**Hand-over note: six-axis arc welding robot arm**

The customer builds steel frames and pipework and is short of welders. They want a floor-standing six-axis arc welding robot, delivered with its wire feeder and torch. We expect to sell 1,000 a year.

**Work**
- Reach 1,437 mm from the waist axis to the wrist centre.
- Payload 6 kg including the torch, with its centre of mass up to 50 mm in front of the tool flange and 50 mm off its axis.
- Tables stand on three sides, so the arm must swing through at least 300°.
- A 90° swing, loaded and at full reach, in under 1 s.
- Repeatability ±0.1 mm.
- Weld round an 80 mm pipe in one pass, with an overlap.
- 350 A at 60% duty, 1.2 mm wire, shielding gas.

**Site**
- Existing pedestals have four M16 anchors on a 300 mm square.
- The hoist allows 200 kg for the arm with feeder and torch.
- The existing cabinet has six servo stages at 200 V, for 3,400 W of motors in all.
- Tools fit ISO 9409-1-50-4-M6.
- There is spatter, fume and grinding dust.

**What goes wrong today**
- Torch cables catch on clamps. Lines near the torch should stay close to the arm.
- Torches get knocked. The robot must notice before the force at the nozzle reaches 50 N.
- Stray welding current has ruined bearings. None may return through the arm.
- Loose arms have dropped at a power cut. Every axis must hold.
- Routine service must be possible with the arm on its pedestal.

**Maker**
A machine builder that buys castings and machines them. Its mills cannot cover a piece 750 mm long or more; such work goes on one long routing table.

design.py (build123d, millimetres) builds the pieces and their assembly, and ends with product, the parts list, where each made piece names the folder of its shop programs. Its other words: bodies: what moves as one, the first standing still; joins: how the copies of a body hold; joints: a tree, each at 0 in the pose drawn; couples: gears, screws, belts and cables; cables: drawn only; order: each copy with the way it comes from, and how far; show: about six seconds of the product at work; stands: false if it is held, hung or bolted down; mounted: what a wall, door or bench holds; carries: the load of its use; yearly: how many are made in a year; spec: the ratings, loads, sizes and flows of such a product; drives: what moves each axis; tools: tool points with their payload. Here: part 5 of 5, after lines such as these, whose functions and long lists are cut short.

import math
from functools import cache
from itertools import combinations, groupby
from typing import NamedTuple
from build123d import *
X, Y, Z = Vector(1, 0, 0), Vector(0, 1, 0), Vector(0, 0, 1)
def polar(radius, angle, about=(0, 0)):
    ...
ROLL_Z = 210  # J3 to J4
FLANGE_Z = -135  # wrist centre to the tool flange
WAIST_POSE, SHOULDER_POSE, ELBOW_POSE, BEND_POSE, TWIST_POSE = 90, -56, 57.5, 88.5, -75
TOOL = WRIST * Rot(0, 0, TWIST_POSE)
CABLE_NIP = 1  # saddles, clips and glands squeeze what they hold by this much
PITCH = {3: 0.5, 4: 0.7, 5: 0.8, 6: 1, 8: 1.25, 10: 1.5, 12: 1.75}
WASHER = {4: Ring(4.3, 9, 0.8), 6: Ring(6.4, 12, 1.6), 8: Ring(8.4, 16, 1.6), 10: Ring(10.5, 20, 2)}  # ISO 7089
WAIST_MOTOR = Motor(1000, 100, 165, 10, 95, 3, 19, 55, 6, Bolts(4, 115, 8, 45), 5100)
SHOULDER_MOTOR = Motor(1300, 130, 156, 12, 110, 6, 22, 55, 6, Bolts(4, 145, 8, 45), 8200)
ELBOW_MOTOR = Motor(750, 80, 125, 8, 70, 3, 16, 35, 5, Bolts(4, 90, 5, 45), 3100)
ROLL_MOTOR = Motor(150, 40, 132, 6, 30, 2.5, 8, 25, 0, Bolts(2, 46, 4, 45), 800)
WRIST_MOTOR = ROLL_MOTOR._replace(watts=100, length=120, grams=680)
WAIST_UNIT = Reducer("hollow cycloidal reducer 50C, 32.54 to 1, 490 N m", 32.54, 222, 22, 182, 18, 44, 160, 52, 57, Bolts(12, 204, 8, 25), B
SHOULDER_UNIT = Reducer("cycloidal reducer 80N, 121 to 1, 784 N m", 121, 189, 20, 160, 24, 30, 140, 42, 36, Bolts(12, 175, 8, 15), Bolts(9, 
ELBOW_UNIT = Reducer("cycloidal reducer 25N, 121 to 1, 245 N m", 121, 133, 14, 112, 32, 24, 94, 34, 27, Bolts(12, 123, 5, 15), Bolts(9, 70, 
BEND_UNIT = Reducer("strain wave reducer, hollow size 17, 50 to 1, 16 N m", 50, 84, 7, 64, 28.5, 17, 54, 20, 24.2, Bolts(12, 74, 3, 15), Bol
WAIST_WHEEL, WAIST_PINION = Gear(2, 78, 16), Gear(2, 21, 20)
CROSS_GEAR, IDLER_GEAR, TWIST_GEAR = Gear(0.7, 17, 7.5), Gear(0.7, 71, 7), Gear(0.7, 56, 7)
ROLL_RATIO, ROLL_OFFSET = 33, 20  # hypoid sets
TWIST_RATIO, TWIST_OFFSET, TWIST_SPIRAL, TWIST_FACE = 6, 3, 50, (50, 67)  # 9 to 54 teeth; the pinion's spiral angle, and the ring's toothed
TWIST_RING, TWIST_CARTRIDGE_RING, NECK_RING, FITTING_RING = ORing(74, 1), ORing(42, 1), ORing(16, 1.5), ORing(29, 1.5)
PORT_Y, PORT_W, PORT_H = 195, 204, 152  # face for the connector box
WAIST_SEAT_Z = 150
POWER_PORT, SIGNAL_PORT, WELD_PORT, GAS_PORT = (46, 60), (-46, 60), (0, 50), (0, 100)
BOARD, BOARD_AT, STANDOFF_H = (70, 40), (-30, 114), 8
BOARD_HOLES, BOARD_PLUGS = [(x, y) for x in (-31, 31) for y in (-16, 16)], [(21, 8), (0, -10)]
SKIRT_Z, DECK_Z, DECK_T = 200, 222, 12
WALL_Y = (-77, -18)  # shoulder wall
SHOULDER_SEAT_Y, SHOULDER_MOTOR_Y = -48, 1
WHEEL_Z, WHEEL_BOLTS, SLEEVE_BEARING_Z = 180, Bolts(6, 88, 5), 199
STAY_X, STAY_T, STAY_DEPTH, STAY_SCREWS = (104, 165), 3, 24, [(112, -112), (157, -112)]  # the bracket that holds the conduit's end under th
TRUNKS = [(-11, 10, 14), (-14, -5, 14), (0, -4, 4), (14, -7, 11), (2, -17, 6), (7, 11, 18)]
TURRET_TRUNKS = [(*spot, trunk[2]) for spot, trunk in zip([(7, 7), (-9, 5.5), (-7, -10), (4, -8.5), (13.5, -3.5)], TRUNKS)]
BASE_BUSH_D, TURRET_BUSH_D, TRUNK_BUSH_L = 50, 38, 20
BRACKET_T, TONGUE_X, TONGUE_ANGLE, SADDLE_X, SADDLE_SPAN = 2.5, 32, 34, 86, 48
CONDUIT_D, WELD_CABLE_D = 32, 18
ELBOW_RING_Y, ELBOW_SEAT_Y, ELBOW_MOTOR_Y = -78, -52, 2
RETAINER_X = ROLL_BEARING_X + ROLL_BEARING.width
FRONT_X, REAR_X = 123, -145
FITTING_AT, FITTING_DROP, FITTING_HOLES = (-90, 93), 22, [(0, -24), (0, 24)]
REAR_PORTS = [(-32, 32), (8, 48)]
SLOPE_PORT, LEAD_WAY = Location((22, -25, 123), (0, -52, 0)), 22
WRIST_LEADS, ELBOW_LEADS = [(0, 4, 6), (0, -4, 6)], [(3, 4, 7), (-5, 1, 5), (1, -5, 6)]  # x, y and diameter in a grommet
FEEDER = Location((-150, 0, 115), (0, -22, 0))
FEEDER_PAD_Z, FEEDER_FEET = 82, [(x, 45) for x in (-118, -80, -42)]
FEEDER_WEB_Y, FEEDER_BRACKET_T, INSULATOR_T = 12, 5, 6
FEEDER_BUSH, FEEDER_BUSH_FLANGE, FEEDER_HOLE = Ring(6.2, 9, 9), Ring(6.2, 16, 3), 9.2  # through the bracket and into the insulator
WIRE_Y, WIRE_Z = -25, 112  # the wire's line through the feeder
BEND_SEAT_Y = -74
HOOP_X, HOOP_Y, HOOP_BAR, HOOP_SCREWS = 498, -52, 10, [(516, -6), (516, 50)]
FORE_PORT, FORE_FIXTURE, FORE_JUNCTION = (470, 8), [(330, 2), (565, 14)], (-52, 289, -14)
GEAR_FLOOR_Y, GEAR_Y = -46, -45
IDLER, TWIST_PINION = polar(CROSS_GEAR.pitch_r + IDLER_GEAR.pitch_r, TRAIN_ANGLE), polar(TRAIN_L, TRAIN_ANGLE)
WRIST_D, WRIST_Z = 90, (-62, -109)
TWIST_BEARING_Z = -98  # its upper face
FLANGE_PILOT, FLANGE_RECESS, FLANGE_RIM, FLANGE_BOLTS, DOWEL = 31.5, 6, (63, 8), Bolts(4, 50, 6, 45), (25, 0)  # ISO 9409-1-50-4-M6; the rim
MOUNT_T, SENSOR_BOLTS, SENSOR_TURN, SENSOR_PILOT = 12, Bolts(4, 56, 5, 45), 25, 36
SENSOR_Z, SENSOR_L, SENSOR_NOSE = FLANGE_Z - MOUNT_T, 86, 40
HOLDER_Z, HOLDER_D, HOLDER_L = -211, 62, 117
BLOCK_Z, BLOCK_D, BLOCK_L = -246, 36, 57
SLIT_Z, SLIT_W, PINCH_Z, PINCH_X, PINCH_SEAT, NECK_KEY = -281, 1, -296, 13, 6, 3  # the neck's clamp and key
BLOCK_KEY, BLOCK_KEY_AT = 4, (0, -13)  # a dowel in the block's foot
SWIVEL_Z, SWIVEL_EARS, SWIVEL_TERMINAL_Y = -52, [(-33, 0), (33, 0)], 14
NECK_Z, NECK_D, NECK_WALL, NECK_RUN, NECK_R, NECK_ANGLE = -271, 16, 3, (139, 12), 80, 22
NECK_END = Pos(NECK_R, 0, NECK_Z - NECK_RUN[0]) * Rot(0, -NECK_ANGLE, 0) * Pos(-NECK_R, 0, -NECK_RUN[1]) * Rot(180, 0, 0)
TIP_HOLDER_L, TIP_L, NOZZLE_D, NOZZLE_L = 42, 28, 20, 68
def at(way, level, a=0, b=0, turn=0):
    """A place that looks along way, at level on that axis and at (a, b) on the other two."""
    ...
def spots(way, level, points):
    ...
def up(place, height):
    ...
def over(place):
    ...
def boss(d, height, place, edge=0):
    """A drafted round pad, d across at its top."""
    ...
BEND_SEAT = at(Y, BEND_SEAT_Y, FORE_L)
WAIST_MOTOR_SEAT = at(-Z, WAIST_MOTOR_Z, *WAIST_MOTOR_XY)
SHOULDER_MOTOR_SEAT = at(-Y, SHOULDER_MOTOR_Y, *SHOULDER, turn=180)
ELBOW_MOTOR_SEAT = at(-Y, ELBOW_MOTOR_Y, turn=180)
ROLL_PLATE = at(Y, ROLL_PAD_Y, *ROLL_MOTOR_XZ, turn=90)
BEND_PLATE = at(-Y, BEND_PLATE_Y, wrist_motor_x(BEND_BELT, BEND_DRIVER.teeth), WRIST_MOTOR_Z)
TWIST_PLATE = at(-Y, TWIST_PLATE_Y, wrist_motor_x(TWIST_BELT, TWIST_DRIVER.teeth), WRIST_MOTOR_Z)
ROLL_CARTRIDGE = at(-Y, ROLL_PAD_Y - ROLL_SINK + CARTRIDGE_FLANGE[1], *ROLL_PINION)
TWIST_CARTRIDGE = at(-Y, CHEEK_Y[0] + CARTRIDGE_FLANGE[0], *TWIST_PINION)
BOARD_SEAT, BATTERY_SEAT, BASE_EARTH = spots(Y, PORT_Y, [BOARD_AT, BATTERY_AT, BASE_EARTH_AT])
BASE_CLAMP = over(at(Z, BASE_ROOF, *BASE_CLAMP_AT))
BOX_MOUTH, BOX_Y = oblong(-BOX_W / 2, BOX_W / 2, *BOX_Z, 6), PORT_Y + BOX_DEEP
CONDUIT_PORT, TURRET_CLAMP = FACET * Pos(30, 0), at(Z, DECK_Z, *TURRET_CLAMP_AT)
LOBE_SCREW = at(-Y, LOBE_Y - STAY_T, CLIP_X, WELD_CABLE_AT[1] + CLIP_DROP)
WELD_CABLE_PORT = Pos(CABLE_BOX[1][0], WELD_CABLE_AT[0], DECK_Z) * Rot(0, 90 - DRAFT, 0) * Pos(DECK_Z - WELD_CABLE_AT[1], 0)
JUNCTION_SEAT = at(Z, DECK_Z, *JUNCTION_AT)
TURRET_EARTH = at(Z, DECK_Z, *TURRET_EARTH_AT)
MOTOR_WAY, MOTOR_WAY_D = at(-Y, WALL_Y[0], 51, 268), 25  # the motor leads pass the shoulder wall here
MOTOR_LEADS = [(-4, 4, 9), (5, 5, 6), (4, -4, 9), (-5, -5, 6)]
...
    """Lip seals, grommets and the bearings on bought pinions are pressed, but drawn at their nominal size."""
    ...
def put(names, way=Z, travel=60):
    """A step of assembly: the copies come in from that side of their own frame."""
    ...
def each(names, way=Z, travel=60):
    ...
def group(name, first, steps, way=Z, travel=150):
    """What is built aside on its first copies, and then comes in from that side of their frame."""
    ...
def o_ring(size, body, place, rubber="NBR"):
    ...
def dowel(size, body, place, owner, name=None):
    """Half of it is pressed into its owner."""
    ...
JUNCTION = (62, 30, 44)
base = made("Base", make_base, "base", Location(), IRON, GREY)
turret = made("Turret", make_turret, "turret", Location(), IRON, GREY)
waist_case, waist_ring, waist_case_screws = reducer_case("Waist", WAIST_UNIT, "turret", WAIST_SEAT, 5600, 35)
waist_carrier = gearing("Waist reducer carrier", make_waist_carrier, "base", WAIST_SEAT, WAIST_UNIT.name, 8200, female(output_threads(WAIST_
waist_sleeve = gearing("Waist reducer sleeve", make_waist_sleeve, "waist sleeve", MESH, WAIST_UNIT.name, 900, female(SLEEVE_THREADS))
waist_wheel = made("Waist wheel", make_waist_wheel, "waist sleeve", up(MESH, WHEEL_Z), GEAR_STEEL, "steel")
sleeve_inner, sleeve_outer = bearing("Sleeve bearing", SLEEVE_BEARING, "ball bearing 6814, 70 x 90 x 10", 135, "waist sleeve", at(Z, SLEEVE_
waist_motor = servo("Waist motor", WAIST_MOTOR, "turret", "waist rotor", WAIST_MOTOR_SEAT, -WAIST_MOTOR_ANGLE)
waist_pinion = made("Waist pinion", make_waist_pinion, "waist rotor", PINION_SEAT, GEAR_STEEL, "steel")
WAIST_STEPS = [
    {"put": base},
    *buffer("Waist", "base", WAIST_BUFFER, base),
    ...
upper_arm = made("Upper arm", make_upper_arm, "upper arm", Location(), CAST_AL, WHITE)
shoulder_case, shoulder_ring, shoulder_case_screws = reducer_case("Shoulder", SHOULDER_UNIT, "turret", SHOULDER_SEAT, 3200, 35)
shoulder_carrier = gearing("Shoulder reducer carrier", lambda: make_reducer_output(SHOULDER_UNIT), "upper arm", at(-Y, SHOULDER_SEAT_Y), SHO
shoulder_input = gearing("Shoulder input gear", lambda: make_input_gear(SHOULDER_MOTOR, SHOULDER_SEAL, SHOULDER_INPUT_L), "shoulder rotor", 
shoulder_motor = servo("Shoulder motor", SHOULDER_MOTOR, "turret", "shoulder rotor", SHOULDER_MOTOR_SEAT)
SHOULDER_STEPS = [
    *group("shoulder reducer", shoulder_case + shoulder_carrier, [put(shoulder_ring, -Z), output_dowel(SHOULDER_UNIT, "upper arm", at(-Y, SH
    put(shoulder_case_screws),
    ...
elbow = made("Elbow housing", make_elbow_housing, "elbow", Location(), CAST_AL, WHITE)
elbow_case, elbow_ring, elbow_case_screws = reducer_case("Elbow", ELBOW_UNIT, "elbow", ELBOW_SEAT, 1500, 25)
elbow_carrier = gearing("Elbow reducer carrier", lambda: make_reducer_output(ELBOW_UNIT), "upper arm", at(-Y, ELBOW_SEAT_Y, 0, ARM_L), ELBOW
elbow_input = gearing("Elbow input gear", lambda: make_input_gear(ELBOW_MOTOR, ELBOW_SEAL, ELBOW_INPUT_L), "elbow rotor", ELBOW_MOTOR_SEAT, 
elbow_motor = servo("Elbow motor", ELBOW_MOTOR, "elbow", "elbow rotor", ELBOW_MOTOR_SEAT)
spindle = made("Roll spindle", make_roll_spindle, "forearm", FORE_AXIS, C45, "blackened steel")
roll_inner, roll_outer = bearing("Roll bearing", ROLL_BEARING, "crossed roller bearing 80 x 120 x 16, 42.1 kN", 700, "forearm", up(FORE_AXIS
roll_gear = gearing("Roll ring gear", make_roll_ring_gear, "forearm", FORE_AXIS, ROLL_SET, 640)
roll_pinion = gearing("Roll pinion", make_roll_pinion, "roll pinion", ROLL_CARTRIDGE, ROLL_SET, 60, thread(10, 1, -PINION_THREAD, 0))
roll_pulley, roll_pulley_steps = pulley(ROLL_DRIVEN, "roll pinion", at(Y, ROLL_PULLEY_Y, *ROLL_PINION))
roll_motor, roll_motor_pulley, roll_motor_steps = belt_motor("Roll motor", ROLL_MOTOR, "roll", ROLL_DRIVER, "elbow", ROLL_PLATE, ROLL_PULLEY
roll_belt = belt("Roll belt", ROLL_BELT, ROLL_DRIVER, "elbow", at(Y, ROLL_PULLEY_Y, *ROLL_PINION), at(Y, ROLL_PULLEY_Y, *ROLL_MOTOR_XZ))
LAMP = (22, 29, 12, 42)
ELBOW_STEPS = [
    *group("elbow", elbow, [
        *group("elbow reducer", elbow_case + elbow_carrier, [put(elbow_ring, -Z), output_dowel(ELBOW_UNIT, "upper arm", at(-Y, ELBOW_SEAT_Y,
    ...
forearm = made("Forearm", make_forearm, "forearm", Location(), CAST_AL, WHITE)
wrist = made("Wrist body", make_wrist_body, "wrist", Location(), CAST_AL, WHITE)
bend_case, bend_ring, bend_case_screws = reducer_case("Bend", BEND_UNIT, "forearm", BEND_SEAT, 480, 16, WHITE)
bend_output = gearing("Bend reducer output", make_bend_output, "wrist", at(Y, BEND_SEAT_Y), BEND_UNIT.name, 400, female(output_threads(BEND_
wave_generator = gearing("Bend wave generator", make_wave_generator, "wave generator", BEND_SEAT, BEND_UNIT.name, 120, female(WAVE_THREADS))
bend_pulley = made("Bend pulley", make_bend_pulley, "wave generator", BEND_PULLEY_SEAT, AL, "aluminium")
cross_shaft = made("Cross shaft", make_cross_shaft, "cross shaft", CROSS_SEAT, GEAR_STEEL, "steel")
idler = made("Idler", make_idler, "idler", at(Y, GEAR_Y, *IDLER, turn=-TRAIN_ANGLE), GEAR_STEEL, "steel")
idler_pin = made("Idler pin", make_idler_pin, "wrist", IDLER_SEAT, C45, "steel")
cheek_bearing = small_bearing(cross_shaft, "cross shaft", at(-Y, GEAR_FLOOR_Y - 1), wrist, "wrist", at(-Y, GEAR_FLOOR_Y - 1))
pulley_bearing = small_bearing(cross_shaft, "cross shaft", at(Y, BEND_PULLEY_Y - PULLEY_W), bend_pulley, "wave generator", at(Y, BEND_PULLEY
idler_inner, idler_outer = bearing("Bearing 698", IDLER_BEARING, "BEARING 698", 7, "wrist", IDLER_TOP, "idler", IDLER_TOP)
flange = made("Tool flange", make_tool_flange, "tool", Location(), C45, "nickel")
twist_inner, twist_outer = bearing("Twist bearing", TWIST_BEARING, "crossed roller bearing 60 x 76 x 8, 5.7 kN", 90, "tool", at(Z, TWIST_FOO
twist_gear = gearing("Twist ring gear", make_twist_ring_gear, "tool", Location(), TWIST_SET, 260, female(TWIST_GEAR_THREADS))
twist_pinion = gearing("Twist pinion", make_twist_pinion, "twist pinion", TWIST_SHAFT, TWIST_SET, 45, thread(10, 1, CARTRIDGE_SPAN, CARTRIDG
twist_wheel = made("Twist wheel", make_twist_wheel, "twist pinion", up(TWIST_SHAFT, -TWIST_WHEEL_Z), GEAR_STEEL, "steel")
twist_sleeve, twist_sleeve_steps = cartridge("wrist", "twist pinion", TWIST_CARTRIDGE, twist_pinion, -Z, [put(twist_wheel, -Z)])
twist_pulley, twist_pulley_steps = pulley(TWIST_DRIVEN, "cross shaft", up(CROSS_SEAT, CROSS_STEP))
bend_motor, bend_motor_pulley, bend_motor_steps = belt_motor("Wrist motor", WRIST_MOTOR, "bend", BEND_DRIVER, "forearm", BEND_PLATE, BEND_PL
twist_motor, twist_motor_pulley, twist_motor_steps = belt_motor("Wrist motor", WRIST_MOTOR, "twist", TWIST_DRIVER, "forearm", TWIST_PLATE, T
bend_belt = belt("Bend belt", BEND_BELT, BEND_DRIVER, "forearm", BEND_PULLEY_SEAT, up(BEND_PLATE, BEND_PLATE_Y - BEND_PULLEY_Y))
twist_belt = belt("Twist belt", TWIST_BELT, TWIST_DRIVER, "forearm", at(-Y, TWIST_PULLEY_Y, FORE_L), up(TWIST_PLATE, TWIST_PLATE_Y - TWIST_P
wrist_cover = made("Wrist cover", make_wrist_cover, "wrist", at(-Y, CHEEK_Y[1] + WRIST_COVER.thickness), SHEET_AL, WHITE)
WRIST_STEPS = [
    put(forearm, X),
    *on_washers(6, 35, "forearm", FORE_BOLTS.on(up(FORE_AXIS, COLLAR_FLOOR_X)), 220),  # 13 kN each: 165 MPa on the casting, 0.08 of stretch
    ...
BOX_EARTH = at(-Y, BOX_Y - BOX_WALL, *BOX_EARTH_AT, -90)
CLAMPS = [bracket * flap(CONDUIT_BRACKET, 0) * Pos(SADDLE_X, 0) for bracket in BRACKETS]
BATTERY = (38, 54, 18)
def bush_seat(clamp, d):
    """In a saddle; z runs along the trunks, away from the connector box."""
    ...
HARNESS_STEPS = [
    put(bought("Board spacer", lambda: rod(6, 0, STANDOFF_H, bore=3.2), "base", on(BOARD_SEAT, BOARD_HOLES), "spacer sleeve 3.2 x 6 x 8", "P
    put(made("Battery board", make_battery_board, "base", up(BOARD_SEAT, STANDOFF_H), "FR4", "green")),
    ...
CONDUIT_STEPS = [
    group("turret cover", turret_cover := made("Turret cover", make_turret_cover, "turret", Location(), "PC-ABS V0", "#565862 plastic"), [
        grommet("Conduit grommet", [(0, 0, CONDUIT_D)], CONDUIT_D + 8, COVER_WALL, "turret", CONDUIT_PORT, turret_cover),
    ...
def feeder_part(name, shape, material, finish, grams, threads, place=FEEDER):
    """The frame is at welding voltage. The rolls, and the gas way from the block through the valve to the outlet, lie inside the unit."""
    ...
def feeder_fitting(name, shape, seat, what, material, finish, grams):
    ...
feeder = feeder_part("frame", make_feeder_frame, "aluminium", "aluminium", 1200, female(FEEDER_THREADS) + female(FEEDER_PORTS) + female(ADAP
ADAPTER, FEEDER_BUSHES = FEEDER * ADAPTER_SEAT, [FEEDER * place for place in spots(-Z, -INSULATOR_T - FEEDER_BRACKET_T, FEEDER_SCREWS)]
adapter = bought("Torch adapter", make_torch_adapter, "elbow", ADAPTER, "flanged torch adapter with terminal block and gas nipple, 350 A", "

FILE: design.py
MOUNT_SEAT, SENSOR_SEAT, HOLDER_SEAT, BLOCK_SEAT = at(-Z, FLANGE_Z), at(-Z, SENSOR_Z, turn=SENSOR_TURN), at(-Z, HOLDER_Z), at(-Z, BLOCK_Z)
SENSOR = "torch shock sensor, hollow, trips at 30 N, 24 V contact"
SWIVEL = "endless torch swivel in an insulating sheath, 350 A, with gas way and two slip rings"
power_block = made("Power block", make_power_block, "tool", BLOCK_SEAT, "brass C360", "brass")
neck = join("clamp", made("Torch neck", make_torch_neck, "tool", Location(), "copper", "copper"), power_block)
neck_sleeve = bought("Neck sleeve", make_neck_sleeve, "tool", Location(), "insulating silicone sleeving 16 x 1, 250 C", "silicone", "black rubber", 10)
tip_holder = join("solder", made("Tip holder", make_tip_holder, "tool", NECK_END, "brass C360", "brass"), neck)  # silver-brazed with a flame
TORCH_STEPS = [
    *group("feeder", feeder, [
        put(feeder_part("motor", make_feeder_motor, "steel", BLACK, 1300, female(FEEDER_MOTOR_THREADS), FEEDER * FEEDER_MOTOR_SEAT)),
        put(screws(4, 12, "elbow", [FEEDER * up(place, -5) for place in FEEDER_MOTOR_SCREWS])),
        put(feeder_part("roll case", make_feeder_cover, "PA6", "#2c2e3e plastic", 700, female(CASE_THREADS)), -Y),
        put(feeder_part("gas block", make_feeder_gas_block, "aluminium", "#b4c0dc paint", 200, female(GAS_BLOCK_THREADS)), -Y),
        put(screws(4, 20, "elbow", [FEEDER * place for place in spots(Y, FEEDER_BACK_Y[1], CASE_SCREWS + GAS_BLOCK_SCREWS)])),
        put(adapter), put(screws(5, 12, "elbow", ADAPTER_BOLTS.on(up(ADAPTER, ADAPTER_FLANGE)))),
        put(bought("Cable lug", make_cable_lug, "elbow", ADAPTER * LUG_SEAT, "angled tube cable lug 70 mm2, M8", "copper", "copper", 40)),
        *on_washers(8, 16, "elbow", [ADAPTER * up(LUG_SEAT, LUG_T)]),
        put(join("press", bought("Liner boot", make_liner_boot, "elbow", up(ADAPTER, ADAPTER_L), "push-on bend guard for 10 mm", "rubber CR", "black rubber", 10), adapter)),
        put(feeder_fitting("Wire inlet", make_wire_inlet, INLET_SEAT, "quick coupling for a wire conduit", "PA6", "black plastic", 120)),
        put(feeder_fitting("Gas valve", make_gas_valve, VALVE_SEAT, "screw-in solenoid valve, 24 V 4 W", "steel", "chrome", 150)),
        put(bought("Pressure knob", make_feeder_knob, "elbow", [FEEDER * knob for knob in KNOBS], "fluted knob M6", "PA6", "black plastic", 15, threads=thread(6, 1, 0, 14, False))),
        put(made("Feeder insulator", make_feeder_insulator, "elbow", up(FEEDER, -INSULATOR_T), "phenolic laminate", "#3a3028 plastic"), -Z),
        {**put(feeder, -Z), "put": made("Feeder bracket", make_feeder_bracket, "elbow", at(-Y, FEEDER_WEB_Y), "mild steel S235", "zinc steel")},
        put(bought("Insulating bush", make_shoulder_bush, "elbow", FEEDER_BUSHES, "insulating shoulder bush for M6, 9 x 9, flange 16 x 3", "phenolic laminate", "#3a3028 plastic", 1)),
        *on_washers(6, 25, "elbow", [up(place, FEEDER_BUSH_FLANGE.width) for place in FEEDER_BUSHES])]),
    put(screws(6, 16, "elbow", spots(Z, FEEDER_PAD_Z + FEEDER_BRACKET_T, FEEDER_FEET))),
    dowel(6, "tool", MOUNT_SEAT * Pos(DOWEL), flange, "Dowel"),
    put(made("Torch mount", make_torch_mount, "tool", MOUNT_SEAT, AL, "#141416 anodised aluminium")),
    put(screws(6, 16, "tool", FLANGE_BOLTS.on(up(MOUNT_SEAT, MOUNT_T - MOUNT_SINK)))),
    put(bought("Shock sensor", make_shock_sensor, "tool", SENSOR_SEAT, SENSOR, "aluminium", "aluminium", 520, threads=female(SENSOR_THREADS))
        + bought("Shock sensor button", lambda: boss(14, 3, Location(), 1), "tool", SENSOR_SEAT * radial(16, 0, 30), SENSOR, "PA6", "black plastic", 2)),
    put(screws(5, 16, "tool", SENSOR_BOLTS.on(up(SENSOR_SEAT, SENSOR_FLANGE))), travel=100),
    put(bought("Torch swivel", make_torch_swivel, "wrist", Location(), SWIVEL, "PBT and brass", "#d4d4d8 plastic", 150)
        + bought("Torch cable end", make_cable_end, "tool", Location(), SWIVEL, "brass", "black plastic", 170, threads=thread(10, PITCH[10], BLOCK_Z, BLOCK_Z - CABLE_END_THREAD)), travel=220),
    put(screws(3, 8, "wrist", spots(Z, WRIST_Z[0] + 3, SWIVEL_EARS))),
    *group("power block", power_block, [
        put(o_ring(NECK_RING, "tool", up(BLOCK_SEAT, POWER_BLOCK.groove[1]), "FKM")), dowel(NECK_KEY, "tool", BLOCK_SEAT * up(NECK_KEY_SEAT, (NECK_D - BLOCK_D) / 2 + 1.5), power_block),
        dowel(BLOCK_KEY, "tool", BLOCK_SEAT * BLOCK_KEY_SEAT, power_block)]),
    put(join("clamp", made("Torch holder", make_torch_holder, "tool", HOLDER_SEAT, "phenolic laminate", "black plastic"), power_block), travel=120),
    *on_washers(4, 25, "tool", [HOLDER_SEAT * place for place in GRIP_HEADS]),  # 2 kN each, with 3 of laminate to the live block: no play, and over 25 N m by friction
    put(washers(4, "tool", [HOLDER_SEAT * place for place in GRIP_NUTS])), lock_nuts("tool", [HOLDER_SEAT * up(place, WASHER[4].width) for place in GRIP_NUTS]),
    put(bought("Insulating screw", lambda: make_screw("ISO7380", 5, 20), "tool", HOLDER_SEAT * HOLDER_SEATS[2], "button head screw M5 x 20 of PEEK", "PEEK", "black plastic", 0.6, threads=thread(5, PITCH[5], 0, -20))),
    *each(buttons(5, 16, "tool", [HOLDER_SEAT * seat for seat in HOLDER_SEATS[:2]])),
    *group("neck", neck, [
        put(tip_holder), {"put": neck_sleeve, "along": neck[0]},
        put(bought("Nozzle insulator", make_nozzle_insulator, "tool", NECK_END, "nozzle insulator M12 x 1, M16 x 1", "glass-mica ceramic", "black plastic", 4,
                   threads=thread(BUSH_BORE, 1, 0, BUSH_L, False) + thread(BUSH_D, 1, BUSH_COLLAR, BUSH_L))),
        put(bought("Contact tip", make_contact_tip, "tool", up(NECK_END, TIP_HOLDER_L), "contact tip M6 for 1.2 mm wire", "copper", "copper", 11, threads=thread(6, 1, 0, -8))),
        put(made("Nozzle", make_nozzle, "tool", up(NECK_END, BUSH_COLLAR), "copper", "nickel"), travel=90)], -Z),
    put(screws(4, 16, "tool", [BLOCK_SEAT * place for place in PINCH_SCREWS])),
]


# ================================================================ cables
def via(body, *points, frame=Location()):
    """Points (x, y, z) or (x, y, z, way) of a cable on a body."""
    place = BODIES[body] * frame
    return [(body, (place * Pos(p[:3])).position, (place * Pos(p[3])).position - place.position if len(p) > 3 else None) for p in points]


def cable(d, *runs, finish="black rubber"):
    points = [point for run in runs for point in run]
    legs = [(b[1] - a[1]).normalized() for a, b in zip(points, points[1:])]
    ways = [way or before + after for (_, _, way), before, after in zip(points, legs[:1] + legs, legs + legs[-1:])]
    return {"d": d, "finish": finish, "through": [[body, list(spot), list(way.normalized())] for (body, spot, _), way in zip(points, ways)]}


def into(body, seat, motor, way, encoder=False):
    """A lead's end on a motor's plug, which it meets along way."""
    place, size = plug(motor, encoder)
    return via(body, (*way * (-size / 2), way), frame=seat * place)


SLACK_LOOP = [(-108, 48, 48), (-138, -22, 90), (-112, -88, 132), (-56, -113, 180)]  # the bundle's middle, and its heading toward the window
BASE_BUSH, TURRET_BUSH = bush_seat(BASE_CLAMP, BASE_BUSH_D), bush_seat(TURRET_CLAMP, TURRET_BUSH_D)


def through_bush(body, bush, way):
    return via(body, *[(*way[:2], side * TRUNK_BUSH_L / 2, Z) for side in (-1, 1)], frame=bush)


def trunk(port, index, radius, *window):
    """From a socket of the connector box through the base's bush, in a slack loop round the cable room, up the tube and, but for the welding cable, through the turret's bush.
    The loop lies free, though its points are listed on the base: 0.8 m of torsion cable between the clamps takes the waist's turn."""
    x, y, _ = TRUNKS[index]
    loop = [(*polar(x, heading + 90, (a, b)), z - y, -Vector(polar(1, heading))) for (a, b, heading), z in zip(SLACK_LOOP, (52, 44, 36, 28))]
    return (via("base", (port[0], BOX_Y - 16, port[1], -Y), *window) + through_bush("base", BASE_BUSH, TRUNKS[index]) + via("base", *loop, (x, -55, 25 - y, Y), (x, y, 80, Z))
            + via("turret", (x, y, DECK_Z, Z), (x, y - radius, DECK_Z + radius, -Y)) + [point for way in TURRET_TRUNKS[index:index + 1] for point in through_bush("turret", TURRET_BUSH, way)])


def junction(x, z, way, y=0):
    """A lead's end on the plug block."""
    return via("turret", (x, y, z, way), frame=JUNCTION_SEAT)


def through_wall(index):
    x, y, _ = MOTOR_LEADS[index]
    return via("turret", (x, y - 9, 44, Y / 3 - Z), (x, y, 5, -Z), (x, y, WALL_Y[0] - WALL_Y[1] - 6, -Z), frame=MOTOR_WAY)


def clamped(index, d, inward=8):
    """Through the lower or the upper clamp, up the arm: the conduit under the bracket, the welding cable on it."""
    way, half = 1 if index else -1, (d - CABLE_NIP) / 2
    return via("upper arm", *[(x, 0, -half if d == CONDUIT_D else BRACKET_T + half, X * way) for x in (-inward, 8)[::way]], frame=CLAMPS[index])


def earth_wire(body, tag, *run):
    return cable(4, via(body, (RING_TERMINAL_BARE_L - RING_TERMINAL_BARE_B / 2, 0, STAR_T + RING_TERMINAL_BARE_TUBE / 2, X), frame=tag), *run, finish="green-yellow plastic")


def from_conduit(angle, radius=8.7):
    """One of the nine leads: from the conduit's end through its elbow, round in the hood and in at the front window."""
    a, b = polar(radius, angle)
    return (via("elbow", (-a, b, CONDUIT_END, -Z), frame=FITTING_SEAT * SPOUT) + via("elbow", (-a, b, 6, -Z), (-a, b, 3 - FITTING_SPIGOT, -Z), frame=HOOD_PORT)
            + via("elbow", (FRONT_X - 2, -33 - a, FITTING_AT[1] - 3 + b, -X - Z / 4)))


def out_of_elbow(index):
    x, y, _ = ELBOW_LEADS[index]
    return via("elbow", (x, y, -11, Z), (x, y, 5, Z), frame=ELBOW_LEAD_WAY)


def wrist_lead(angle, index):
    """Out of the elbow's slope, through the roll spindle and along the sleeve to the forearm's plug block: 0.6 m lies free to take the roll."""
    side = WRIST_LEADS[index][1]
    return (from_conduit(angle) + via("elbow", (80, -34 + side, 74, -X), (54, -31 + side, 94)) + via("elbow", (0, side, -12, Z), (0, side, 5, Z), frame=SLOPE_PORT)
            + via("elbow", (8, -14 + side, 168), (62, side - 2, ROLL_Z - 11, X)) + via("forearm", (215, side - 2, -11, X), (340, -9, -side), (430, -14, FORE_PORT[1] - side, X))
            + via("forearm", (0, side, 5, -Z), (0, side, -10, -Z), frame=FORE_LEAD_WAY) + via("forearm", (440, -84, FORE_PORT[1] - side, -X), (368, -74 - side, 18))
            + via("forearm", (JUNCTION[0] / 2, 6 - side, 20, -X), frame=FORE_JUNCTION_SEAT))


def flying_lead(plate, x):
    """From the forearm's plug block, between the wrist motors to one of them."""
    return cable(6, via("forearm", (x, JUNCTION[1] / 2, 36, Y), frame=FORE_JUNCTION_SEAT), via("forearm", (FORE_JUNCTION[1] + x, -50, 60, Y)), into("forearm", plate, WRIST_MOTOR, -Z, True))


# the torch cable's slack: it bows aside behind the hoop and arches over the wrist. It is 730 long; the straight wrist takes 707, and at each end of J5
# it slides back through the hoop to a bend of R65 or more. It lies free from spindle to swivel, though its points are listed on the forearm
TORCH_RUN = via("forearm", (250, 6, 3, X + Y / 6), (355, 30, -10, X), (HOOP_X, 4, 37, X + Z / 4), (588, 10, 43, X - Z / 8))
INLET_RUN = via("elbow", (0, 0, INLET_L, Z), frame=FEEDER * INLET_SEAT) + via("elbow", (-344, -22, 105, -Z))

# Supply rails, all from the controller and welding cabinet, which is left out:
#   200 V three-phase PWM from six servo stages, by the power socket, two 14 mm trunks and the plug block. Rated / peak current:
#     first trunk, 6 x 1.5 mm2 and brakes: waist 6 / 18 A and shoulder 8 / 24 A (9 mm leads);
#     second trunk, 12 x 0.75 mm2 and brakes, and on by the 32 mm conduit: elbow 4 / 12 A (7 mm), roll 1.6 / 5 A, bend and twist 1 / 3 A each (6 mm hybrid leads).
#   24 V, 3 A from the brake drivers, one pair in each motor's lead. The two-channel stop circuit opens the drive contactors and this rail, so that all brakes close.
#   5 V, 1 A and serial lines for six encoders, by the signal socket and the 11 mm trunk; the battery board adds 3.6 V, 0.1 mA of backup to each.
#   24 V, 0.5 A for servo lamp, gas valve and shock sensor, and 42 V, 4 A for the feeder motor, by the signal trunk, the conduit and the two rear sockets.
#   Protective earth, from the power socket to screws of their own on base, connector box and turret, all 4 mm2; a core in each motor's lead earths elbow and forearm.
#     Fuses and overload trips are in the cabinet; the motors give their heat to the castings.
#   Welding current, 350 A at 60%, by the 18 mm cable to the torch adapter; the torch cable takes it, the gas and the shock sensor's pair through J4 to the swivel in J6.
#     The feeder's frame stands on an insulating plate and bushes, so that none of it returns through the arm.
CABLES = [
    cable(14, trunk((POWER_PORT[0], POWER_PORT[1] - 8), 0, 43), junction(11, 25.5, -Y, JUNCTION[1] / 2)),
    cable(14, trunk((POWER_PORT[0] + 4, POWER_PORT[1] + 7), 1, 42), junction(-5, 24, -Y, JUNCTION[1] / 2)),
    cable(4, trunk((POWER_PORT[0] - 12, POWER_PORT[1]), 2, 18), junction(-3, 8, -Y, JUNCTION[1] / 2), finish="green-yellow plastic"),
    cable(11, trunk(SIGNAL_PORT, 3, 33), junction(8, 10, -Y, JUNCTION[1] / 2)),
    cable(4, via("base", (-BATTERY[0] / 2, 14, 12, -X), frame=BATTERY_SEAT), via("base", (*BOARD_PLUGS[0], STANDOFF_H + BOARD_T, -Z), frame=BOARD_SEAT), finish="red plastic"),
    cable(5, via("base", (*BOARD_PLUGS[1], STANDOFF_H + BOARD_T, Z), frame=BOARD_SEAT), via("base", (-34, 228, 96, -Z), (SIGNAL_PORT[0], BOX_Y - 16, SIGNAL_PORT[1] + 8, Y))),
    cable(9, junction(JUNCTION[0] / 2, 36, X, 8), through_wall(0), via("turret", (36, 40, 300)), into("turret", WAIST_MOTOR_SEAT, WAIST_MOTOR, -Y)),
    cable(6, junction(JUNCTION[0] / 2, 36, X, -4), through_wall(1), via("turret", (44, 28, 320), (32, 48, 366)), into("turret", WAIST_MOTOR_SEAT, WAIST_MOTOR, -Y, True)),
    cable(9, junction(JUNCTION[0] / 2, 24, X, -4), through_wall(2), via("turret", (56, 50, 290), (72, 84, 370)), into("turret", SHOULDER_MOTOR_SEAT, SHOULDER_MOTOR, -Y)),
    cable(6, junction(JUNCTION[0] / 2, 24, X, 8), through_wall(3), via("turret", (50, 90, 280), (76, 150, 360)), into("turret", SHOULDER_MOTOR_SEAT, SHOULDER_MOTOR, -Y, True)),
    cable(14, junction(JUNCTION[0] / 2, 14, X, 2), via("turret", (88, -158, DECK_Z + 7.5, X)), via("turret", (0, 0, -STAY_DEPTH - 9, Z), frame=CONDUIT_PORT)),
    # the conduit, of soft corrugated polyurethane for bends of R50; the leads in it keep three diameters.
    # It runs over the shoulder, inside the upper arm and over the elbow. Both loops stand free, though their points are listed on links
    cable(CONDUIT_D, via("turret", (0, 0, -STAY_DEPTH - 9, Z), (0, 0, 10, Z), frame=CONDUIT_PORT), via("turret", (198, -196, 383, Z - Y / 3)), via("upper arm", (14, -212, 10)), clamped(0, CONDUIT_D, 44),
          via("upper arm", (-48, -118, 215), (-50, -116, 300), (-44, -120, 372)), clamped(1, CONDUIT_D, 44), via("elbow", (26, -206, 42)),
          via("elbow", (0, 0, SPOUT_L + 2, -Z), (0, 0, CONDUIT_END, -Z), frame=FITTING_SEAT * SPOUT)),
    # shielding gas: into the conduit, from its end to the feeder's gas block, and from the valve's outlet to the torch cable
    cable(6, trunk(GAS_PORT, 4, 20, (0, PORT_Y + 4, 71, -Y), (-4, 166, 71)), via("turret", (26, -138, 235, X), (90, -154, 243)), via("turret", (-10, 0, -STAY_DEPTH - 9, Z), frame=CONDUIT_PORT), finish="blue plastic"),
    cable(6, from_conduit(180), via("elbow", (84, -10, 82), (40, 20, 74), (-10, 22, 68, -X), (-56, 20, 64), (-76, 24, 34)), out_of_elbow(2), via("elbow", (-104, 92, 76), (-138, 50, 150)),
          via("elbow", (14, FEEDER_BACK_Y[1], 40, -Y), frame=FEEDER)),
    cable(6, via("elbow", (143, WIRE_Y, 62, -Z), (148, WIRE_Y - 2, 24), (153, WIRE_Y - 22, -18), frame=FEEDER), via("elbow", (0, 0, 0, -Z), frame=ADAPTER * GAS_NIPPLE)),
    # welding current
    cable(WELD_CABLE_D, trunk(WELD_PORT, 5, 54), via("turret", (7, -120, 278, -Y), (62, -175, 274, X - Z / 4)), via("turret", (0, 0, -22, Z), frame=WELD_CABLE_PORT),
          via("turret", (0, 0, CLIP_W / 2, Z), frame=LOBE_SCREW * CLIP_EYE), via("turret", (272, -222, 286, Z - Y), (212, -284, 364)), clamped(0, WELD_CABLE_D), via("upper arm", (-38, -164, 200), (-38, -160, 300), (-35, -164, 396)),
          clamped(1, WELD_CABLE_D), via("elbow", (-6, -236, 70), (-26, -146, 190)), via("elbow", (*BARREL_AT, BARREL_H, -Z), frame=ADAPTER * LUG_SEAT)),
    cable(7, from_conduit(0, 0), via("elbow", (84, -12, 72), (44, 26, 66), (-10, 27, 64, -X), (-56, 22, 62), (-78, 20, 36)), out_of_elbow(0), into("elbow", ELBOW_MOTOR_SEAT, ELBOW_MOTOR, -X)),
    cable(5, from_conduit(90), via("elbow", (90, -10, 76), (50, 36, 62), (0, 36, 60, -X), (-60, 28, 62), (-84, 26, 42)), out_of_elbow(1), via("elbow", (-82, 96, 12)), into("elbow", ELBOW_MOTOR_SEAT, ELBOW_MOTOR, -X, True)),
    cable(6, from_conduit(315), via("elbow", (104, -41, 85)), into("elbow", ROLL_PLATE, ROLL_MOTOR, Y, True)),
    *[cable(5, from_conduit(angle), via("elbow", (84, -24, 82), (36, 18, 68), (-10, 18, 63.5, -X), (-70, 14, 62)), end) for angle, end in
      zip((135, 45, 0), (via("elbow", (-96, -14, 28), (REAR_X + 10, *REAR_PORTS[0], -X)), via("elbow", (REAR_X + 10, *REAR_PORTS[1], -X)), via("elbow", (0, 0, -LAMP[3], Z), frame=LAMP_SEAT)))],
    cable(6, wrist_lead(225, 0)), cable(6, wrist_lead(270, 1)), flying_lead(BEND_PLATE * Rot(0, 0, 180), 22), flying_lead(TWIST_PLATE, 9),
    cable(8, via("elbow", (REAR_X - 34, *REAR_PORTS[0], -X), (-214, -28, 68, Z), (-180, -22, 100, X), (-120, -24, 96), (-70, -30, 108)), via("elbow", (110, -70, -20), (100, -84, 20), (78, -60, 40, Y), frame=FEEDER)),
    cable(8, via("elbow", (REAR_X - 34, *REAR_PORTS[1], -X), (-206, 20, 76, Z), (-170, 26, 112)), via("elbow", (17, 8, 76, X), frame=FEEDER)),
    cable(4, via("elbow", (REAR_X - 34, REAR_PORTS[1][0] - 6, REAR_PORTS[1][1], -X), (-212, 2, 84, Z)), via("elbow", (-34, -4, 56, Z), (-34, -22, 76, -Y), frame=FEEDER)),  # gas valve
    # torch cable and its sleeve along the forearm
    cable(16, via("elbow", (0, 0, 0, Z), frame=ADAPTER * CABLE_SOCKET), via("elbow", (84, 0, ROLL_Z + 5, X)), TORCH_RUN, via("wrist", *[(0, SWIVEL_TERMINAL_Y, z, -Z) for z in (-20, SWIVEL_Z)])),
    cable(44, TORCH_RUN, via("wrist", *[(0, 4, z, -Z) for z in (-20, SWIVEL_Z)]), finish="#d4d4d8 fabric"),
    # the shock sensor's pair: from a rear socket into the torch cable, from the swivel's stem to the sensor, and round it to its switch
    cable(3, via("elbow", (REAR_X - 34, REAR_PORTS[0][0] + 7, REAR_PORTS[0][1], -X), (-208, -18, 68, Z), (-178, -12, 92, X), (-110, -10, 90), (-40, -12, 116), (0, -2, 150), (2, 10, 192)), via("elbow", (11, 0, -8, -X), frame=ADAPTER * CABLE_SOCKET)),
    cable(3, via("tool", (STEM_D / 2, 0, 16, X), (14, 0, 16, X), frame=SENSOR_SEAT)),
    cable(5, via("tool", (0, -30, 11, -Y), (0, -40, 30, Z), (0, -22.5, 57, Y), frame=SENSOR_SEAT)),
    # wire liner: in its jacket over the forearm, and bare through swivel and neck to the contact tip.
    # The arc stands free, though its points are listed on the forearm, and its spiral wrap is left off
    cable(10, via("elbow", (0, 0, ADAPTER_L + BOOT_L, Z), frame=ADAPTER), via("forearm", (305, -14, 214), (440, -10, 243), (550, -6, 217), (626, -2, 150)), via("wrist", (7, 0, 40, -Z), (0, 0, SWIVEL_Z, -Z)),
          finish="#3a1c22 plastic"),
    cable(3.5, via("tool", (0, 0, SWIVEL_Z, -Z), (0, 0, NECK_Z - NECK_RUN[0], -Z)), via("tool", (0, 0, -NECK_RUN[1], Z), (0, 0, TIP_HOLDER_L - 8, Z), frame=NECK_END), finish="steel"),
    # the red conduit, with a black bend guard, hangs free to the wire drum, which is left out; its far end is listed on the base
    cable(16, INLET_RUN),
    cable(13, INLET_RUN, via("elbow", (-312, -20, 0)), via("base", (-579, 0, 649), (-490, 40, 514), (-386, 100, 393), (-262, 200, 263), (-150, 380, 80), (-110, 620, 6.5, Y)),
          finish="#c0201c plastic"),
    earth_wire("base", BASE_EARTH, via("base", (POWER_PORT[0] - 10, BOX_Y - 16, POWER_PORT[1] + 10, Y))),
    earth_wire("base", BOX_EARTH, via("base", (POWER_PORT[0], PORT_Y + 42, POWER_PORT[1] + 26, -Z), (POWER_PORT[0], BOX_Y - 16, POWER_PORT[1] + 13, Y))),
    earth_wire("turret", TURRET_EARTH, junction(-20, 8, -Y, JUNCTION[1] / 2)),
]


# ================================================================ joints
def hinge(name, carrier, body, place, limits=None, pose=0):
    """A hinge about the z of a place in the moving body's frame; limits count from the axis's zero."""
    place = BODIES[body] * place
    joint = {"name": name, "type": "hinge", "on": carrier, "moves": body, "at": list(place.position), "axis": list(place.z_axis.direction)}
    return joint | {"range": [limit - pose for limit in limits]} if limits else joint


def couple(follows, drive, follower, driver, **how):
    return {"follows": follows, "drive": drive, "between": follower + driver, **how}


def drive(joint, motor, rated, peak, speed, **more):
    return {"joint": joint, "by": motor[:2], "rated": rated, "peak": peak, "speed": speed, "brake": True, **more}


AXES = ("waist", "shoulder", "elbow", "roll", "bend", "twist")
# taught points: a straight fillet of 500 mm, and an overlapping seam round an 80 mm pipe
STRAIGHT_SEAM = [(-72, 57, -21, -11, -55, 49), (-90, 53, -17, 0, -56, 75), (-108, 57, -21, 11, -55, 101)]
ROUND_SEAM = [(-87.4, 62.8, -31.2, 0, -31.6, -77.6), (-84.3, 55.1, -23.2, 0, -31.9, -12.7), (-88.5, 48, -16.5, 0, -31.4, 59.5), (-94.9, 51.4, -19.6, 0, -31.8, 133.9),
              (-94.6, 60.3, -28.5, 0, -31.8, 201.6), (-89.1, 63.6, -32.1, 0, -31.5, 264.1), (-84.5, 57.9, -26, 0, -31.9, 327.5)]


def weld(points, approach, seconds):
    """A quick move to the seam's start, then a steady one along it."""
    start, *rest = [{"move": dict(zip(AXES, point))} for point in points]
    return [start | {"seconds": approach}, *[move | {"seconds": seconds / len(rest), "steady": True} for move in rest]]


if __name__ == "__main__":
    assembly = Compound(children=[
        *copies("Base"),  # Base
        *copies("Turret"),  # Turret
        *copies("Waist reducer case"),  # Waist reducer case
        *copies("O-ring 178"),  # O-ring 178
        *copies("Cap screw M8x35"),  # Cap screw M8x35
        *copies("Waist reducer carrier"),  # Waist reducer carrier
        *copies("Waist reducer sleeve"),  # Waist reducer sleeve
        *copies("Waist wheel"),  # Waist wheel
        *copies("Sleeve bearing inner ring"),  # Sleeve bearing inner ring
        *copies("Sleeve bearing outer ring"),  # Sleeve bearing outer ring
        *copies("Waist motor stator"),  # Waist motor stator
        *copies("Waist motor rotor"),  # Waist motor rotor
        *copies("Waist motor brake"),  # Waist motor brake
        *copies("Waist motor encoder"),  # Waist motor encoder
        *copies("Waist pinion"),  # Waist pinion
        *copies("Stop pin"),  # Stop pin
        *copies("Waist buffer"),  # Waist buffer
        *copies("Washer M8"),  # Washer M8
        *copies("Bonding bolt"),  # Bonding bolt
        *copies("O-ring 8"),  # O-ring 8
        *copies("Tube seal"),  # Tube seal
        *copies("Dowel 8"),  # Dowel 8
        *copies("Cap screw M5x16"),  # Cap screw M5x16
        *copies("Cap screw M10x40"),  # Cap screw M10x40
        *copies("Cable tube"),  # Cable tube
        *copies("O-ring 54"),  # O-ring 54
        *copies("Tube liner"),  # Tube liner
        *copies("Cap screw M4x12"),  # Cap screw M4x12
        *copies("Grease nipple"),  # Grease nipple
        *copies("Set screw M10x10"),  # Set screw M10x10
        *copies("O-ring 90"),  # O-ring 90
        *copies("Lifting eye"),  # Lifting eye
        *copies("Set screw M4x5"),  # Set screw M4x5
        *copies("Cap screw M8x20"),  # Cap screw M8x20
        *copies("Upper arm"),  # Upper arm
        *copies("Shoulder reducer case"),  # Shoulder reducer case
        *copies("O-ring 156"),  # O-ring 156
        *copies("Shoulder reducer carrier"),  # Shoulder reducer carrier
        *copies("Shoulder input gear"),  # Shoulder input gear
        *copies("Shoulder motor stator"),  # Shoulder motor stator
        *copies("Shoulder motor rotor"),  # Shoulder motor rotor
        *copies("Shoulder motor brake"),  # Shoulder motor brake
        *copies("Shoulder motor encoder"),  # Shoulder motor encoder
        *copies("Shoulder seal"),  # Shoulder seal
        *copies("Cap screw M6x35"),  # Cap screw M6x35
        *copies("Cap screw M8x25"),  # Cap screw M8x25
        *copies("O-ring 45"),  # O-ring 45
        *copies("Shoulder buffer"),  # Shoulder buffer
        *copies("Washer M10"),  # Washer M10
        *copies("Cap screw M10x35"),  # Cap screw M10x35
        *copies("Set screw M6x6"),  # Set screw M6x6
        *copies("Shoulder cap"),  # Shoulder cap
        *copies("Button screw M4x10"),  # Button screw M4x10
        *copies("Elbow housing"),  # Elbow housing
        *copies("Elbow reducer case"),  # Elbow reducer case
        *copies("O-ring 108"),  # O-ring 108
        *copies("Cap screw M5x25"),  # Cap screw M5x25
        *copies("Elbow reducer carrier"),  # Elbow reducer carrier
        *copies("Elbow input gear"),  # Elbow input gear
        *copies("Elbow motor stator"),  # Elbow motor stator
        *copies("Elbow motor rotor"),  # Elbow motor rotor
        *copies("Elbow motor brake"),  # Elbow motor brake
        *copies("Elbow motor encoder"),  # Elbow motor encoder
        *copies("Roll spindle"),  # Roll spindle
        *copies("Roll bearing inner ring"),  # Roll bearing inner ring
        *copies("Roll bearing outer ring"),  # Roll bearing outer ring
        *copies("Roll ring gear"),  # Roll ring gear
        *copies("Roll pinion"),  # Roll pinion
        *copies("Pulley 42x9"),  # Pulley 42x9
        *copies("Motor plate"),  # Motor plate
        *copies("Roll motor stator"),  # Roll motor stator
        *copies("Roll motor rotor"),  # Roll motor rotor
        *copies("Roll motor brake"),  # Roll motor brake
        *copies("Roll motor encoder"),  # Roll motor encoder
        *copies("Pulley 20x9"),  # Pulley 20x9

        *copies("Set screw M3x3"),  # Set screw M3x3
        *copies("Washer M4"),  # Washer M4
        *copies("Cap screw M4x16"),  # Cap screw M4x16
        *copies("Roll belt"),  # Roll belt
        *copies("Elbow seal"),  # Elbow seal
        *copies("Blanking plug"),  # Blanking plug
        *copies("Cap screw M5x40"),  # Cap screw M5x40
        *copies("Roll rear seal"),  # Roll rear seal
        *copies("Shim 80"),  # Shim 80
        *copies("Cap screw M4x20"),  # Cap screw M4x20
        *copies("Dowel"),  # Dowel
        *copies("Spindle liner"),  # Spindle liner
        *copies("O-ring 120"),  # O-ring 120
        *copies("Roll retainer"),  # Roll retainer
        *copies("Roll front seal"),  # Roll front seal
        *copies("O-ring 36"),  # O-ring 36
        *copies("Pinion cartridge"),  # Pinion cartridge
        *copies("Pinion seal"),  # Pinion seal
        *copies("Bearing 7200 inner ring"),  # Bearing 7200 inner ring
        *copies("Bearing 7200 outer ring"),  # Bearing 7200 outer ring
        *copies("Pinion nut"),  # Pinion nut
        *copies("Shim 10"),  # Shim 10
        *copies("Cap screw M3x12"),  # Cap screw M3x12
        *copies("Roll cover"),  # Roll cover
        *copies("Cap screw M4x10"),  # Cap screw M4x10
        *copies("Elbow stop pin"),  # Elbow stop pin
        *copies("Elbow buffer"),  # Elbow buffer
        *copies("Servo lamp"),  # Servo lamp
        *copies("Panel nut M22"),  # Panel nut M22
        *copies("Cap screw M8x45"),  # Cap screw M8x45
        *copies("Elbow cap"),  # Elbow cap
        *copies("Forearm"),  # Forearm
        *copies("Wrist body"),  # Wrist body
        *copies("Bend reducer case"),  # Bend reducer case
        *copies("O-ring 60"),  # O-ring 60
        *copies("Cap screw M3x16"),  # Cap screw M3x16
        *copies("Bend reducer output"),  # Bend reducer output
        *copies("Bend wave generator"),  # Bend wave generator
        *copies("Bend pulley"),  # Bend pulley
        *copies("Cross shaft"),  # Cross shaft
        *copies("Idler"),  # Idler
        *copies("Idler pin"),  # Idler pin
        *copies("Bearing 688 inner ring"),  # Bearing 688 inner ring
        *copies("Bearing 688 outer ring"),  # Bearing 688 outer ring
        *copies("Bearing 698 inner ring"),  # Bearing 698 inner ring
        *copies("Bearing 698 outer ring"),  # Bearing 698 outer ring
        *copies("Tool flange"),  # Tool flange
        *copies("Twist bearing inner ring"),  # Twist bearing inner ring
        *copies("Twist bearing outer ring"),  # Twist bearing outer ring
        *copies("Twist ring gear"),  # Twist ring gear
        *copies("Twist pinion"),  # Twist pinion
        *copies("Twist wheel"),  # Twist wheel
        *copies("Pulley 42x6"),  # Pulley 42x6
        *copies("Wrist motor stator"),  # Wrist motor stator
        *copies("Wrist motor rotor"),  # Wrist motor rotor
        *copies("Wrist motor brake"),  # Wrist motor brake
        *copies("Wrist motor encoder"),  # Wrist motor encoder
        *copies("Pulley 30x6"),  # Pulley 30x6
        *copies("Pulley 20x6"),  # Pulley 20x6
        *copies("Bend belt"),  # Bend belt
        *copies("Twist belt"),  # Twist belt
        *copies("Wrist cover"),  # Wrist cover
        *copies("Washer M6"),  # Washer M6
        *copies("Dowel 3"),  # Dowel 3
        *copies("Cross shaft seal"),  # Cross shaft seal
        *copies("Pulley flange"),  # Pulley flange
        *copies("Cap screw M3x10"),  # Cap screw M3x10
        *copies("Twist top seal"),  # Twist top seal
        *copies("Twist retainer"),  # Twist retainer
        *copies("Twist foot seal"),  # Twist foot seal
        *copies("O-ring 74"),  # O-ring 74
        *copies("Shim 60"),  # Shim 60
        *copies("Cap screw M4x40"),  # Cap screw M4x40
        *copies("O-ring 42"),  # O-ring 42
        *copies("Cartridge cap"),  # Cartridge cap
        *copies("Button screw M6x6"),  # Button screw M6x6
        *copies("Idler spacer"),  # Idler spacer
        *copies("Button screw M3x8"),  # Button screw M3x8
        *copies("Sight plug"),  # Sight plug
        *copies("Button screw M4x5"),  # Button screw M4x5
        *copies("Plug block"),  # Plug block
        *copies("Forearm gasket"),  # Forearm gasket
        *copies("Forearm cover"),  # Forearm cover
        *copies("Cable hoop"),  # Cable hoop
        *copies("Board spacer"),  # Board spacer
        *copies("Battery board"),  # Battery board
        *copies("Encoder battery"),  # Encoder battery
        *copies("Cap screw M3x8"),  # Cap screw M3x8
        *copies("Toothed washer"),  # Toothed washer
        *copies("Earth terminal"),  # Earth terminal
        *copies("Connector box"),  # Connector box
        *copies("Box gasket"),  # Box gasket
        *copies("Power socket"),  # Power socket
        *copies("Panel nut M40"),  # Panel nut M40
        *copies("Signal socket"),  # Signal socket
        *copies("Panel nut M32"),  # Panel nut M32
        *copies("Welding socket"),  # Welding socket
        *copies("Gas union"),  # Gas union
        *copies("Panel nut M16"),  # Panel nut M16
        *copies("Nut M5"),  # Nut M5
        *copies("Trunk bush 50"),  # Trunk bush 50
        *copies("Saddle 50"),  # Saddle 50
        *copies("Cap screw M4x8"),  # Cap screw M4x8
        *copies("Trunk bush 38"),  # Trunk bush 38
        *copies("Saddle 38"),  # Saddle 38
        *copies("Conduit stay"),  # Conduit stay
        *copies("Saddle 32"),  # Saddle 32
        *copies("Button screw M4x12"),  # Button screw M4x12
        *copies("Lock nut M4"),  # Lock nut M4
        *copies("Button screw M5x12"),  # Button screw M5x12
        *copies("Motor lead grommet"),  # Motor lead grommet
        *copies("Turret cover"),  # Turret cover
        *copies("Conduit grommet"),  # Conduit grommet
        *copies("Welding cable grommet"),  # Welding cable grommet
        *copies("Tie post"),  # Tie post
        *copies("Clip plate"),  # Clip plate
        *copies("Cable clip"),  # Cable clip
        *copies("Elbow grommet"),  # Elbow grommet
        *copies("Motor cover"),  # Motor cover
        *copies("Slope grommet"),  # Slope grommet
        *copies("Forearm grommet"),  # Forearm grommet
        *copies("Saddle 18"),  # Saddle 18
        *copies("Conduit bracket"),  # Conduit bracket
        *copies("Edge grommet"),  # Edge grommet
        *copies("Elbow hood"),  # Elbow hood
        *copies("Hood gasket"),  # Hood gasket
        *copies("Conduit elbow"),  # Conduit elbow
        *copies("O-ring 29"),  # O-ring 29
        *copies("Rear plate"),  # Rear plate
        *copies("Feeder socket"),  # Feeder socket
        *copies("Button screw M4x8"),  # Button screw M4x8
        *copies("Feeder frame"),  # Feeder frame
        *copies("Torch adapter"),  # Torch adapter
        *copies("Power block"),  # Power block
        *copies("Torch neck"),  # Torch neck
        *copies("Neck sleeve"),  # Neck sleeve
        *copies("Tip holder"),  # Tip holder
        *copies("Feeder motor"),  # Feeder motor
        *copies("Feeder roll case"),  # Feeder roll case
        *copies("Feeder gas block"),  # Feeder gas block
        *copies("Cap screw M5x12"),  # Cap screw M5x12
        *copies("Cable lug"),  # Cable lug
        *copies("Cap screw M8x16"),  # Cap screw M8x16
        *copies("Liner boot"),  # Liner boot
        *copies("Wire inlet"),  # Wire inlet
        *copies("Gas valve"),  # Gas valve
        *copies("Pressure knob"),  # Pressure knob
        *copies("Feeder insulator"),  # Feeder insulator
        *copies("Feeder bracket"),  # Feeder bracket
        *copies("Insulating bush"),  # Insulating bush
        *copies("Cap screw M6x25"),  # Cap screw M6x25
        *copies("Cap screw M6x16"),  # Cap screw M6x16
        *copies("Torch mount"),  # Torch mount
        *copies("Shock sensor"),  # Shock sensor
        *copies("Shock sensor button"),  # Shock sensor button
        *copies("Torch swivel"),  # Torch swivel
        *copies("Torch cable end"),  # Torch cable end
        *copies("O-ring 16"),  # O-ring 16
        *copies("Dowel 4"),  # Dowel 4
        *copies("Torch holder"),  # Torch holder
        *copies("Cap screw M4x25"),  # Cap screw M4x25
        *copies("Insulating screw"),  # Insulating screw
        *copies("Button screw M5x16"),  # Button screw M5x16
        *copies("Nozzle insulator"),  # Nozzle insulator
        *copies("Contact tip"),  # Contact tip
        *copies("Nozzle"),  # Nozzle
    ])

product = {
    "name": "Six-axis arc welding robot, 6 kg, 1437 mm",
    "yearly": 1000,
    "pieces": PIECES,
    "bodies": {body: [copy for name in COPIES for copy, (owner, _) in zip(every(name), COPIES[name]) if owner == body] for body in BODIES},
    "joins": JOINS,
    "joints": [
        hinge("waist", "base", "turret", at(Z, WAIST_SEAT_Z), (-170, 170), WAIST_POSE),
        hinge("shoulder", "turret", "upper arm", at(Y, SHOULDER_SEAT_Y), (-75, 155), SHOULDER_POSE),  # further back, a bent stop pin could let the arm meet the turret cover
        hinge("elbow", "upper arm", "elbow", at(Y, ELBOW_SEAT_Y), (-180, 85), ELBOW_POSE),
        hinge("roll", "elbow", "forearm", at(X, RETAINER_X), (-190, 190)),
        hinge("bend", "forearm", "wrist", at(Y, BEND_SEAT_Y), (-110, 130), BEND_POSE),  # further on, the pinion cartridge would meet the forearm
        hinge("twist", "wrist", "tool", at(Z, TWIST_BEARING_Z), (-400, 400), TWIST_POSE),
        hinge("waist sleeve", "turret", "waist sleeve", at(Z, SLEEVE_BEARING_Z)),
        hinge("waist rotor", "turret", "waist rotor", over(WAIST_MOTOR_SEAT)),
        hinge("shoulder rotor", "turret", "shoulder rotor", over(SHOULDER_MOTOR_SEAT)),
        hinge("elbow rotor", "elbow", "elbow rotor", over(ELBOW_MOTOR_SEAT)),
        hinge("roll pinion", "elbow", "roll pinion", over(ROLL_CARTRIDGE)),
        hinge("roll rotor", "elbow", "roll rotor", ROLL_PLATE),
        hinge("wave generator", "forearm", "wave generator", BEND_SEAT),
        hinge("bend rotor", "forearm", "bend rotor", over(BEND_PLATE)),
        hinge("twist pinion", "wrist", "twist pinion", TWIST_CARTRIDGE),
        hinge("idler", "wrist", "idler", at(-Y, GEAR_Y + 4, *IDLER)),
        hinge("cross shaft", "wrist", "cross shaft", at(-Y, GEAR_FLOOR_Y - 3)),
        hinge("twist rotor", "forearm", "twist rotor", TWIST_PLATE),
    ],
    "couples": [
        couple("waist sleeve", "waist", waist_sleeve, waist_carrier, ratio=-WAIST_UNIT.ratio, unit=True),
        couple("waist rotor", "waist sleeve", waist_pinion, waist_wheel, ratio=-WAIST_WHEEL.teeth / WAIST_PINION.teeth),
        couple("shoulder rotor", "shoulder", shoulder_input, shoulder_carrier, ratio=SHOULDER_UNIT.ratio, unit=True),
        couple("elbow rotor", "elbow", elbow_input, elbow_carrier, ratio=-ELBOW_UNIT.ratio, unit=True),
        couple("roll pinion", "roll", roll_pinion, roll_gear, ratio=ROLL_RATIO, unit=True),  # an open hypoid pair
        couple("roll rotor", "roll pinion", roll_motor_pulley, roll_pulley, belt=roll_belt[0]),
        couple("wave generator", "bend", wave_generator, bend_output, ratio=-BEND_UNIT.ratio, unit=True),
        couple("bend rotor", "wave generator", bend_motor_pulley, bend_pulley, belt=bend_belt[0]),
        couple("twist pinion", "twist", twist_pinion, twist_gear, ratio=TWIST_RATIO, unit=True),  # an open hypoid pair
        couple("idler", "twist pinion", idler, twist_wheel, ratio=-TWIST_GEAR.teeth / IDLER_GEAR.teeth),
        couple("cross shaft", "idler", cross_shaft, idler, ratio=-IDLER_GEAR.teeth / CROSS_GEAR.teeth),
        couple("twist rotor", "cross shaft", twist_motor_pulley, twist_pulley, belt=twist_belt[0]),  # this rotor also turns with the bend, as its drive says
    ],
    # motor torque x ratio x efficiency, or the reducer's limit where that is less
    "drives": [
        drive("waist", waist_motor, 300, 900, 225),  # 3.2 N m x 121 x 0.78
        drive("shoulder", shoulder_motor, 600, 1700, 225),  # 6.2 N m x 121 x 0.8
        drive("elbow", elbow_motor, 230, 610, 225),  # 2.4 N m x 121 x 0.8
        drive("roll", roll_motor, 22, 65, 425),  # 0.48 N m x 69 x 0.67
        drive("bend", bend_motor, 15, 34, 425),  # 0.32 N m x 70 x 0.68
        drive("twist", twist_motor, 10, 30, 629, **{"with": "bend"}),  # 0.32 N m x 41.5 x 0.78
    ],
    "tools": [{"on": flange[0], "at": list(up(TOOL, FLANGE_Z).position), "payload_kg": 6}],
    "cables": CABLES,
    "order": [*WAIST_STEPS, *HARNESS_STEPS, *SHOULDER_STEPS, *ELBOW_STEPS, *WRIST_STEPS, *CONDUIT_STEPS, *TORCH_STEPS],
    "show": [*weld(STRAIGHT_SEAM, 1.2, 1.2), *weld(ROUND_SEAM, 0.6, 2.1), {"move": dict.fromkeys(AXES, 0), "seconds": 1.2}],
    "carries": [{"on": flange, "newtons": 60}, {"on": every("Feeder bracket"), "newtons": 100}],
    "stands": False,
    "mounted": base,
    "spec": {
        "grams": 176000,
        "volts": 200,
        "watts": 3400,
        "flows": [{"of": "shielding gas", "bar": 0.2, "in": list(up(TOOL, STEM_TOP_Z - 2).position), "out": list((TOOL * NECK_END * Pos(5.5, 0, NOZZLE_L)).position), "bore": 2}],
    },
}
